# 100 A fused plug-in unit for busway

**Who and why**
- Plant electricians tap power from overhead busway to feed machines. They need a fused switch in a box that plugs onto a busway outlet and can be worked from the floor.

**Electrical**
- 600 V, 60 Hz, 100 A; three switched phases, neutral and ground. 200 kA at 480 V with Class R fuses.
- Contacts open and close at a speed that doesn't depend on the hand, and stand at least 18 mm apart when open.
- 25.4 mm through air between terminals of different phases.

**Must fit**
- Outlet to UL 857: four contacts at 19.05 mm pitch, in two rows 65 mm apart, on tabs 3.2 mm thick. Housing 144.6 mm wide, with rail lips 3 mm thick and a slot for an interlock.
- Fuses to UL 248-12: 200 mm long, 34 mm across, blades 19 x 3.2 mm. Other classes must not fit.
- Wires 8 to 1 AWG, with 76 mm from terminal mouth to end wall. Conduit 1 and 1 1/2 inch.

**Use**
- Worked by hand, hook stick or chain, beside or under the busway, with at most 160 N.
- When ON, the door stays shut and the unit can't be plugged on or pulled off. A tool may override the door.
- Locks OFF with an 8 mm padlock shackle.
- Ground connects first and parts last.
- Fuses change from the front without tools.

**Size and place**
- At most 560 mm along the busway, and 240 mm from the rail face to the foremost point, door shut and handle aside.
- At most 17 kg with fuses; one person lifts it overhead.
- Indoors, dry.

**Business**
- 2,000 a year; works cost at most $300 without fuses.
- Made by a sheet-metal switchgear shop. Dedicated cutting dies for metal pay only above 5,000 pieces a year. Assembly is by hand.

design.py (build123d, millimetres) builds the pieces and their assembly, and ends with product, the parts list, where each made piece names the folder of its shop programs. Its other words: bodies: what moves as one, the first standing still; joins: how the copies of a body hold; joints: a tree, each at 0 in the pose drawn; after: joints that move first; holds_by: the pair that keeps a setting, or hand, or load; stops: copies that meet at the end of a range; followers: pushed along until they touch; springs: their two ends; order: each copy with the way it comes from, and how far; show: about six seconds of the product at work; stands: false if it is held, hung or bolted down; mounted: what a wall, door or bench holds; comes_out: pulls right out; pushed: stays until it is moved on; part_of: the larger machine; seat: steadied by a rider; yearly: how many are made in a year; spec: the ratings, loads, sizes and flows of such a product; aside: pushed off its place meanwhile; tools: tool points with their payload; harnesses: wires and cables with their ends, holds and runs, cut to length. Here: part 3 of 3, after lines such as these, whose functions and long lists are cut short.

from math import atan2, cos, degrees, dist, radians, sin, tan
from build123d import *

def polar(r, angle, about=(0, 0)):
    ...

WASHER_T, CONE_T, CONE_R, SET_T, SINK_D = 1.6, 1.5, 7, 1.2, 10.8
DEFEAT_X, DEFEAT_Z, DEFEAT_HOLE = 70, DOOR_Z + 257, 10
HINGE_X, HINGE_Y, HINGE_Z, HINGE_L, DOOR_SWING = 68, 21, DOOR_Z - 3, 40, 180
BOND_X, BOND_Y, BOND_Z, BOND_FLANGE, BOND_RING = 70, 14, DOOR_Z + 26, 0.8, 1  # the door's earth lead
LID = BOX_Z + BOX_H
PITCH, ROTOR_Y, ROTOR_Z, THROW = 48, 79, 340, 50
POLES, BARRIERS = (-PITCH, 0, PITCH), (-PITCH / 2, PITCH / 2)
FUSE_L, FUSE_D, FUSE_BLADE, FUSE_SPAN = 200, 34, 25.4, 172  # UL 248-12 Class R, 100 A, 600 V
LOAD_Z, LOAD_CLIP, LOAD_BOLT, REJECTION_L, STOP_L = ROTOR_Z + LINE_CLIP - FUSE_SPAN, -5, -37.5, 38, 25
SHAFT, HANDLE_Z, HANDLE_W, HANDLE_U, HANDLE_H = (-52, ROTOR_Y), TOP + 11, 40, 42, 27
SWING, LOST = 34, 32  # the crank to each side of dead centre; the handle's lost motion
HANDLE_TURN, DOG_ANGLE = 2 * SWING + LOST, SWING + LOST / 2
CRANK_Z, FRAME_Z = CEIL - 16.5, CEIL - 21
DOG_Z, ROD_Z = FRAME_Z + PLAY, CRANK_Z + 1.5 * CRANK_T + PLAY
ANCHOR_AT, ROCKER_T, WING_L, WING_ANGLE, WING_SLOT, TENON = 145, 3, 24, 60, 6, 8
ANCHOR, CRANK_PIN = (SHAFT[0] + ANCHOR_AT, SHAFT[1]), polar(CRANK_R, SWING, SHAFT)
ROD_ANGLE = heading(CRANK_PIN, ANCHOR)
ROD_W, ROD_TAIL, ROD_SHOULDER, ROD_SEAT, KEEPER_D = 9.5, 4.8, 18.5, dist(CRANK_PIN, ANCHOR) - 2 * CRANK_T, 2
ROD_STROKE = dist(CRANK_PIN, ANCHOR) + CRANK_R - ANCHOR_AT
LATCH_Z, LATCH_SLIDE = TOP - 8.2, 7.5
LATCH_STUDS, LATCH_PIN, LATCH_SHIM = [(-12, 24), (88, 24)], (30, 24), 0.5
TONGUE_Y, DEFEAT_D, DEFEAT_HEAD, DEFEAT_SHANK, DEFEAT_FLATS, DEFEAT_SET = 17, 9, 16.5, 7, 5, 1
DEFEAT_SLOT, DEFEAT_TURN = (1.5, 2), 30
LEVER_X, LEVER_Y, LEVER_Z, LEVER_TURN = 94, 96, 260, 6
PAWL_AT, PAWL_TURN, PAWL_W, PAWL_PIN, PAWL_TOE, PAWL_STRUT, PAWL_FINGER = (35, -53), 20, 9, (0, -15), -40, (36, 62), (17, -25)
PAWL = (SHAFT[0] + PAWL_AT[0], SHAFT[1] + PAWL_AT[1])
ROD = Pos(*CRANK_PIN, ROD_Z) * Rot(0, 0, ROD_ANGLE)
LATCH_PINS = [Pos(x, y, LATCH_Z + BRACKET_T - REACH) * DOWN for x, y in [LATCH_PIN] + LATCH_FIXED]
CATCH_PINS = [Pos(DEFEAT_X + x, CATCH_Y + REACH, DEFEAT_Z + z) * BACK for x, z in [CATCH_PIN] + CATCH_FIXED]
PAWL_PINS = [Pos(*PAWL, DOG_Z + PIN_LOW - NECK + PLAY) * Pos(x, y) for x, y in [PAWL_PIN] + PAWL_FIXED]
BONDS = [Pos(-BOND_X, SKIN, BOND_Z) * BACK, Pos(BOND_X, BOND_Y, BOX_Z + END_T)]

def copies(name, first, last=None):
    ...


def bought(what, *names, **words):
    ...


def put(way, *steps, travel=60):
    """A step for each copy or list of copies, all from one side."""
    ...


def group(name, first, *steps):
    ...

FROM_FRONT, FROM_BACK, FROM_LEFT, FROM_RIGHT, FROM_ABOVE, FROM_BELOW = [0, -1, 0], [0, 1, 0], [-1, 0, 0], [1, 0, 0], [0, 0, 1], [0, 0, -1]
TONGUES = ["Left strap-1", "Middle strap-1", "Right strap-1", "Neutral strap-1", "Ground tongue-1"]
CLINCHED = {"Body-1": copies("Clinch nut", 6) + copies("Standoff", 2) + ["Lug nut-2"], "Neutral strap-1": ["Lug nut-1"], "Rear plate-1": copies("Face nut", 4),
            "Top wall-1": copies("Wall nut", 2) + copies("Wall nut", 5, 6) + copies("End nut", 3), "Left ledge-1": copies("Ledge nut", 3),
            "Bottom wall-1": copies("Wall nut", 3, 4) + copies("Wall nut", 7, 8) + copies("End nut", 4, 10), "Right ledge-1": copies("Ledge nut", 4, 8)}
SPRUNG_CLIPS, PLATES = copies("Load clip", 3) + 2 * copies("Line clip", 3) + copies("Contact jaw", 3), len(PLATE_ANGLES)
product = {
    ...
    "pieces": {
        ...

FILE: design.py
        **bought("Class RK5 cartridge fuse 100 A 600 V 200 kA", "Fuse", material="copper", finish="#d9cfae plastic", grams=250),  # a glass-fibre tube with copper caps and blades, drawn as one solid
    },
    "bodies": {
        "case": ["Body-1"],
        "door": ["Door-1", *copies("Door hinge half", 2), "Hazard label-1", "Position label-1", "Name label-1", "Catch bracket-1", *copies("Door rivet", 3), *copies("Long pin", 2, 3), "Return spring-2", "Earth stud-1", "Earth nut-1"],
        "catch": ["Defeater-1", "Catch-1", "Short pin-2"],
        "latch": ["Latch-1", "Short pin-1"],
        "handle": ["Handle-1", "Lock plate-1", "Shaft-1", "Handle washer-1", "Handle screw-1", "Dog-1", "E-clip-1"],
        "crank": ["Crank-1", "Crank hub-1", "Crank pin-1", "Drive pin-1"],
        "rod": ["Guide rod-1", "Seat washer-1"],
        "seat": ["Rocker washer-1"],
        "rotor": ["Rotor-1", *copies("Contact blade", 3), "Rotor arm-1", "Rotor pin-1", "Arm washer-1", "Arm screw-1"],
        "interlock": ["Interlock lever-1"],
        "pawl": ["Pawl-1", "Pawl pin-1"],
        **{f"fuse {n}": [f"Fuse-{n}"] for n in (1, 2, 3)},
    },
    "joins": [
        *[[name, "Body-1", "weld"] for name in ("Left ledge-1", "Right ledge-1")],  # spot welds
        *[[name, "Door-1", "weld"] for name in copies("Door hinge half", 2)],  # spot welds
        ["Earth stud-1", "Door-1", "weld"], ["Earth stud-2", "Bottom wall-1", "weld"],
        *[[name, sheet, "press"] for sheet, names in CLINCHED.items() for name in names],  # the sheet flows into the shank's undercut
        *[[f"{name} label-1", "Door-1", "glue"] for name in ("Hazard", "Position", "Name")],
        *[[pin, seat, "press"] for pin, seat in zip(copies("Short pin", 2) + ["Pawl pin-1"], ["Latch-1", "Catch-1", "Pawl-1"])],  # all these pins hold by their ridges, which are not drawn
        *[[pin, seat, "press"] for pin, seat in zip(copies("Long pin", 5), ["Top wall-1"] + 2 * ["Catch bracket-1"] + 2 * ["Frame plate-1"])],
        *[[name, "Arc cover-1", "snap"] for name in copies("Buffer", 3)],
        *[[ring, seat, "clamp"] for ring, seat in zip(copies("Clip spring", 12), SPRUNG_CLIPS)],
        *[[name, "Switch base-1", "press"] for name in copies("Stop pad", 3)],
        *[[base, name, "overmould"] for base, name in zip(3 * ["Fuse base-1"] + 3 * ["Switch base-1"], copies("Insert", 6))],
        ["Bush-1", "Top wall-1", "press"], ["Crank hub-1", "Crank-1", "press"], ["Crank pin-1", "Crank-1", "press"],
        *[[name, "Top wall-1", "stake"] for name in copies("Pillar", 3) + copies("Latch stud", 2)],
        ["Pivot stud-1", "Interlock frame-1", "stake"], ["Pivot stud-2", "Frame plate-1", "stake"],
        ["Rotor pin-1", "Rotor arm-1", "stake"], ["Drive pin-1", "Crank-1", "stake"], ["Defeater-1", "Catch-1", "stake"],
        *[[f"Arc plate-{n + 1}", f"Chute cheek-{n // PLATES * 2 + side}", "stake"] for n in range(3 * PLATES) for side in (1, 2)],
        *[["Rotor-1", name, "overmould"] for name in copies("Contact blade", 3)],
    ],
    "joints": [
        {"name": "handle", "type": "hinge", "on": "case", "moves": "handle", "at": [*SHAFT, LID], "axis": [0, 0, -1], "range": [0, HANDLE_TURN], "holds_by": ["Wave washer-1", "Shaft-1"]},
        {"name": "crank", "type": "hinge", "on": "case", "moves": "crank", "at": [*SHAFT, CRANK_Z], "axis": [0, 0, -1], "range": [0, 2 * SWING]},
        {"name": "rod", "type": "hinge", "on": "crank", "moves": "rod", "at": [*CRANK_PIN, ROD_Z], "axis": [0, 0, 1], "range": [0, 2 * (SWING - ROD_ANGLE)]},
        {"name": "seat", "type": "slide", "on": "rod", "moves": "seat", "at": [*ANCHOR, ROD_Z], "axis": [*polar(-1, ROD_ANGLE), 0], "range": [0, ROD_STROKE]},
        {"name": "rotor", "type": "hinge", "on": "case", "moves": "rotor", "at": [0, ROTOR_Y, ROTOR_Z], "axis": [-1, 0, 0], "range": [0, THROW]},
        {"name": "interlock", "type": "hinge", "on": "case", "moves": "interlock", "at": [LEVER_X, LEVER_Y, LEVER_Z], "axis": [-1, 0, 0], "range": [0, LEVER_TURN]},
        {"name": "latch", "type": "slide", "on": "case", "moves": "latch", "at": [*LATCH_STUDS[0], LATCH_Z], "axis": [-1, 0, 0], "range": [0, LATCH_SLIDE]},
        {"name": "door", "type": "hinge", "on": "case", "moves": "door", "at": [0, HINGE_Y, HINGE_Z], "axis": [1, 0, 0], "range": [0, DOOR_SWING], "after": {"latch": LATCH_SLIDE}, "holds_by": ["Latch-1", "Door-1"]},  # in ON the defeater must turn too; the open door hangs free
        {"name": "defeater", "type": "hinge", "on": "door", "moves": "catch", "at": [DEFEAT_X, TONGUE_Y, DEFEAT_Z], "axis": [0, -1, 0], "range": [0, DEFEAT_TURN]},
        {"name": "pawl", "type": "hinge", "on": "case", "moves": "pawl", "at": [*PAWL, DOG_Z], "axis": [0, 0, 1], "range": [0, PAWL_TURN]},
        *[{"name": f"fuse {n}", "type": "slide", "on": "case", "moves": f"fuse {n}", "at": [x, ROTOR_Y, LOAD_Z + FUSE_SPAN / 2], "axis": FROM_FRONT, "range": [0, 60],
           "after": {"latch": LATCH_SLIDE, "door": 90}, "comes_out": True, "holds_by": [f"Load clip-{n}", f"Fuse-{n}"]} for n, x in enumerate(POLES, 1)],
    ],
    "followers": [
        {"joint": "crank", "between": ["Drive pin-1", "Dog-1"], "pushed": True},  # pushed to dead centre only; from there the main spring throws it ahead of the dog
        {"joint": "rod", "between": ["Guide rod-1", "Spring bracket-1"], "pushed": True},
        {"joint": "seat", "between": ["Rocker washer-1", "Spring bracket-1"], "toward": -1},
        {"joint": "rotor", "between": ["Rotor pin-1", "Crank-1"], "pushed": True},
        {"joint": "interlock", "between": ["Interlock lever-1", "Rotor-1"], "pushed": True},
        {"joint": "pawl", "between": ["Pawl-1", "Door-1", "Dog-1"], "toward": 1},
    ],
    "stops": [
        {"joint": "handle", "at": 0, "between": ["Dog-1", "Stop sleeve-2"]},
        {"joint": "handle", "at": HANDLE_TURN, "between": ["Dog-1", "Stop sleeve-1"]},
        {"joint": "crank", "at": 0, "between": ["Crank-1", "Stop sleeve-1"]},
        {"joint": "crank", "at": 2 * SWING, "between": ["Crank-1", "Stop sleeve-2"]},
        {"joint": "rotor", "at": THROW, "between": ["Rotor-1", "Stop pad-2"]},
        {"joint": "rotor", "at": 0, "between": ["Contact blade-2", "Buffer-2"]},
        {"joint": "pawl", "at": PAWL_TURN, "between": ["Pawl-1", "Long pin-5"]},
        {"joint": "door", "at": 0, "between": ["Door-1", "Body-1"]},
        *[{"joint": "latch", "at": at, "between": ["Latch-1", "Latch stud-1"]} for at in (0, LATCH_SLIDE)],
        *[{"joint": "defeater", "at": at, "between": ["Catch-1", "Long pin-3"]} for at in (0, DEFEAT_TURN)],
    ],
    "springs": [
        {"copy": "Main spring-1", "from": ["rod", (ROD * Pos(ROD_SHOULDER + WASHER_T, 0, 0)).position], "to": ["seat", (ROD * Pos(ROD_SEAT - ROCKER_T, 0, 0)).position]},
        *[{"copy": f"Return spring-{n}", "from": [moving, pins[0].position], "to": [fixed, pins[1].position]}
          for n, moving, fixed, pins in ((1, "latch", "case", LATCH_PINS), (2, "catch", "door", CATCH_PINS), (3, "pawl", "case", PAWL_PINS))],
    ],
    "order": [
        {"put": ["Body-1"]},
        *[group(name, f"{name}-1", *put(FROM_BACK, CLINCHED[f"{name}-1"])) for name in ("Left ledge", "Right ledge")],
        *put(FROM_FRONT, "@Left ledge", "@Right ledge", travel=200),
        *put(FROM_FRONT, copies("Clinch nut", 4), travel=20),
        *put(FROM_BACK, copies("Clinch nut", 5, 6), copies("Standoff", 2), "Lug nut-2"),
        *[group(f"stab {n}", name, *put(FROM_RIGHT, f"Stab finger-{2 * n - 1}", travel=10), *put(FROM_LEFT, f"Stab finger-{2 * n}", copies("Finger rivet", 2 * n - 1, 2 * n)),
                *(put(FROM_FRONT, f"Jaw post-{n}") + put(FROM_BACK, f"Conical washer-{n}", f"Post screw-{n}") if n <= 3 else []),
                *(put(FROM_BACK, "Lug nut-1", "Neutral support-1", copies("Neutral rivet", 2)) if n == 4 else [])) for n, name in enumerate(TONGUES, 1)],
        group("stab block", "Stab insulator-1", *put(FROM_FRONT, "@stab 4", "@stab 1", "@stab 3", "@stab 2", travel=140), *put(FROM_ABOVE, "Stab cover-1", travel=150)),
        *put(FROM_FRONT, "@stab block", copies("Support screw", 2), copies("Stab screw", 2), copies("Lug", 4, 5), copies("Conical washer", 13, 14), ["Terminal screw-4", "Earth screw-1"], travel=260),
        *[group(f"load {n}", f"Load clip-{n}", *put(FROM_ABOVE, f"Clip spring-{n}")) for n in (1, 2, 3)],
        *[group(f"line {n}", f"Line clip-{n}", *put(FROM_BELOW, f"Clip spring-{n + 3}"), *put(FROM_ABOVE, f"Clip spring-{n + 6}")) for n in (1, 2, 3)],
        *[group(f"jaw {n}", f"Contact jaw-{n}", *put(FROM_BELOW, f"Clip spring-{n + 9}")) for n in (1, 2, 3)],
        group("fuse block", copies("Insert", 3), *put(FROM_BACK, "Fuse base-1"), *put(FROM_FRONT, copies("Rejection pin", 3), "@load 1", "@load 2", "@load 3", copies("Lug", 3), copies("Conical washer", 10, 12), copies("Terminal screw", 3))),
        group("switch block", copies("Insert", 4, 6), *put(FROM_BACK, "Switch base-1"), *put(FROM_FRONT, copies("Stop pad", 3), copies("Fuse stop", 3), "@line 1", "@line 2", "@line 3", copies("Conical washer", 7, 9), copies("Clip screw", 3))),
        group("arm", "Rotor arm-1", *put(FROM_LEFT, "Rotor pin-1")),
        group("rotor", copies("Contact blade", 3), *put(FROM_FRONT, "Rotor-1"), *put(FROM_LEFT, "@arm", "Arm washer-1", "Arm screw-1")),
        *[group(f"chute {n}", f"Chute cheek-{2 * n - 1}", *put(FROM_RIGHT, copies("Arc plate", PLATES * (n - 1) + 1, PLATES * n), f"Chute cheek-{2 * n}")) for n in (1, 2, 3)],
        group("cover", "Arc cover-1", *put(FROM_BACK, copies("Buffer", 3), travel=80)),
        *put(FROM_FRONT, "@fuse block", "@switch block", copies("Base screw", 6), copies("Lug screw", 5), "@jaw 1", "@jaw 2", "@jaw 3", copies("Conical washer", 4, 6), copies("Post screw", 4, 6),
             "@rotor", "@chute 1", "@chute 2", "@chute 3", "@cover", copies("Cover screw", 4), travel=200),
        group("interlock", "Interlock frame-1", *put(FROM_LEFT, "Interlock lever-1", "Pivot stud-1")),
        {"put": ["@interlock"], "path": [[0, -1.8, -13], [0, -240, 0]]},
        *put(FROM_FRONT, copies("Frame screw", 2), travel=200),
        group("crank", "Crank-1", *put(FROM_BELOW, "Drive pin-1"), *put(FROM_ABOVE, "Crank hub-1", "Guide rod-1", "Crank pin-1"),
              *put([*polar(1, ROD_ANGLE), 0], "Seat washer-1", "Main spring-1", "Rocker washer-1", "Spring bracket-1", travel=120)),
        group("frame", "Frame plate-1", *put(FROM_ABOVE, copies("Long pin", 4, 5), "Pawl-1", "Pivot stud-2", "Pawl pin-1", "Return spring-3")),
        group("mechanism", "Top wall-1", *put(FROM_RIGHT, copies("Wall nut", 2)), *put(FROM_LEFT, copies("Wall nut", 5, 6)), *put(FROM_BELOW, copies("End nut", 3)),
              *put(FROM_ABOVE, "Bush-1", "Padlock bracket-1", copies("Bracket rivet", 2)),
              *put(FROM_BELOW, copies("Pillar", 3), "Long pin-1", copies("Latch washer", 2), "Latch-1", copies("Latch stud", 2), "Short pin-1", "Return spring-1"),
              *put(FROM_ABOVE, "Wave washer-1", "Shaft-1"), *put(FROM_BELOW, "@crank", "Dog-1", copies("Stop sleeve", 2), travel=100),
              {"put": ["@frame"], "path": [[0, 0, -14], [6, 0, 0], [0, 0, -90]]}, *put(FROM_BELOW, copies("Pillar screw", 3), travel=100),
              *put(FROM_RIGHT, "E-clip-1", travel=20), *put(FROM_ABOVE, "Handle-1", "Lock plate-1", "Handle washer-1", "Handle screw-1")),
        group("bottom", "Bottom wall-1", *put(FROM_RIGHT, copies("Wall nut", 3, 4)), *put(FROM_LEFT, copies("Wall nut", 7, 8)), *put(FROM_ABOVE, copies("End nut", 4, 10), "Earth stud-2")),
        *put(FROM_ABOVE, "@mechanism", travel=120), *put(FROM_BELOW, "@bottom"),
        *put(FROM_LEFT, copies("Wall screw", 4)), *put(FROM_RIGHT, copies("Wall screw", 5, 8)),
        group("rear plate", "Rear plate-1", *put(FROM_FRONT, copies("Face nut", 4)), *put(FROM_BACK, copies("Ground spring", 2), copies("Ground rivet", 4), "@stab 5", "Locator-1", copies("Face screw", 4), travel=100)),
        *put(FROM_BACK, "@rear plate", copies("Rear screw", 4), travel=100),
        *put(FROM_ABOVE, "Front hanger-1", copies("Hanger screw", 3)), *put(FROM_BELOW, "Rear hanger-1", copies("Hanger screw", 4, 6)),
        *put(FROM_BACK, "Alignment bracket-1", copies("Rail hook", 4), travel=120), *put(FROM_FRONT, "Centre screw-1", copies("Hook washer", 6), copies("Hook bolt", 4), copies("Front bolt", 2), travel=40),
        *put(FROM_FRONT, copies("Fuse", 3), travel=150),
        {"put": ["Earth nut-2"], "path": [[0, 0, 15], [0, -60, 0]]},
        group("door", "Door-1", *put(FROM_BELOW, *[[f"Door hinge half-{n}", f"Fixed hinge half-{n}"] for n in (1, 2)]),
              group("catch", "Catch bracket-1", *put(FROM_BACK, copies("Long pin", 2, 3), "Catch-1", "Short pin-2"), *put(FROM_FRONT, "Defeater-1"), *put(FROM_BACK, "Return spring-2")),
              *put(FROM_BACK, "Earth stud-1", "Earth nut-1", "@catch"),  # the nut is tightened on the lead once the door hangs
              *put(FROM_FRONT, copies("Door rivet", 3), ["Hazard label-1", "Position label-1", "Name label-1"])),
        {"put": ["@door"], "from": FROM_FRONT, "travel": 90, "aside": {"Latch-1": [-7, 0, 0], "Short pin-1": [-7, 0, 0]}},
        *put(FROM_BELOW, copies("Hinge screw", 4)),
    ],
    "harnesses": [{
        "name": "Door earth", "after": "Fuse-3",
        "ends": {name: {"on": f"Earth stud-{n}", "by": "ring M6", "at": (at * Pos(0, 0, BOND_FLANGE)).position, "out": out, "row": axis}
                 for n, name, at, out, axis in zip((1, 2), ("door", "case"), BONDS, (FROM_RIGHT, FROM_LEFT), (FROM_BACK, FROM_ABOVE))},
        "runs": [["door", 150, "case"]],
        "wires": [["PE", "door.1", "case.1", "6 mm2 green-yellow flex"]],
    }],
    "show": [
        {"move": {"handle": HANDLE_TURN}, "seconds": 1.3},
        {"move": {"latch": LATCH_SLIDE, "defeater": DEFEAT_TURN}, "seconds": 0.4}, {"move": {"door": 90}, "seconds": 1.2},
        {"move": {"handle": 0, "defeater": 0}, "seconds": 1.3},
        {"move": {"fuse 2": 60}, "seconds": 0.5}, {"move": {"fuse 2": 0}, "seconds": 0.5},
        {"move": {"door": 0}, "seconds": 1.1}, {"move": {"latch": 0}, "seconds": 0.2},
    ],
    "spec": {
        "volts": 600, "amps": 100, "hz": 60, "ka": 200, "ka_at_volts": 480, "watts_lost": 45, "grams": 14700,
        "mates": [["Lug-5", "lug M6"], ["Stab insulator-1", "busway outlet"], ["Alignment bracket-1", "busway housing 144.6"], ["Rear hanger-1", "busway rails"],
                  ["Line clip-1", "Class R 100 A 600 V blade"], ["Load clip-1", "Class R 100 A 600 V blade"]],
        "swap": {"pull": [0, -1, 0], "grip": "Body-1", "release": "handle", "live": False, "tools": True},
        "work": [{"drive": "handle", "by": "hand", "out": "rotor", "travel": THROW, "newtons": 3000}],
        "loads": [{"joint": "handle", "newtons": 150}],
    },
}
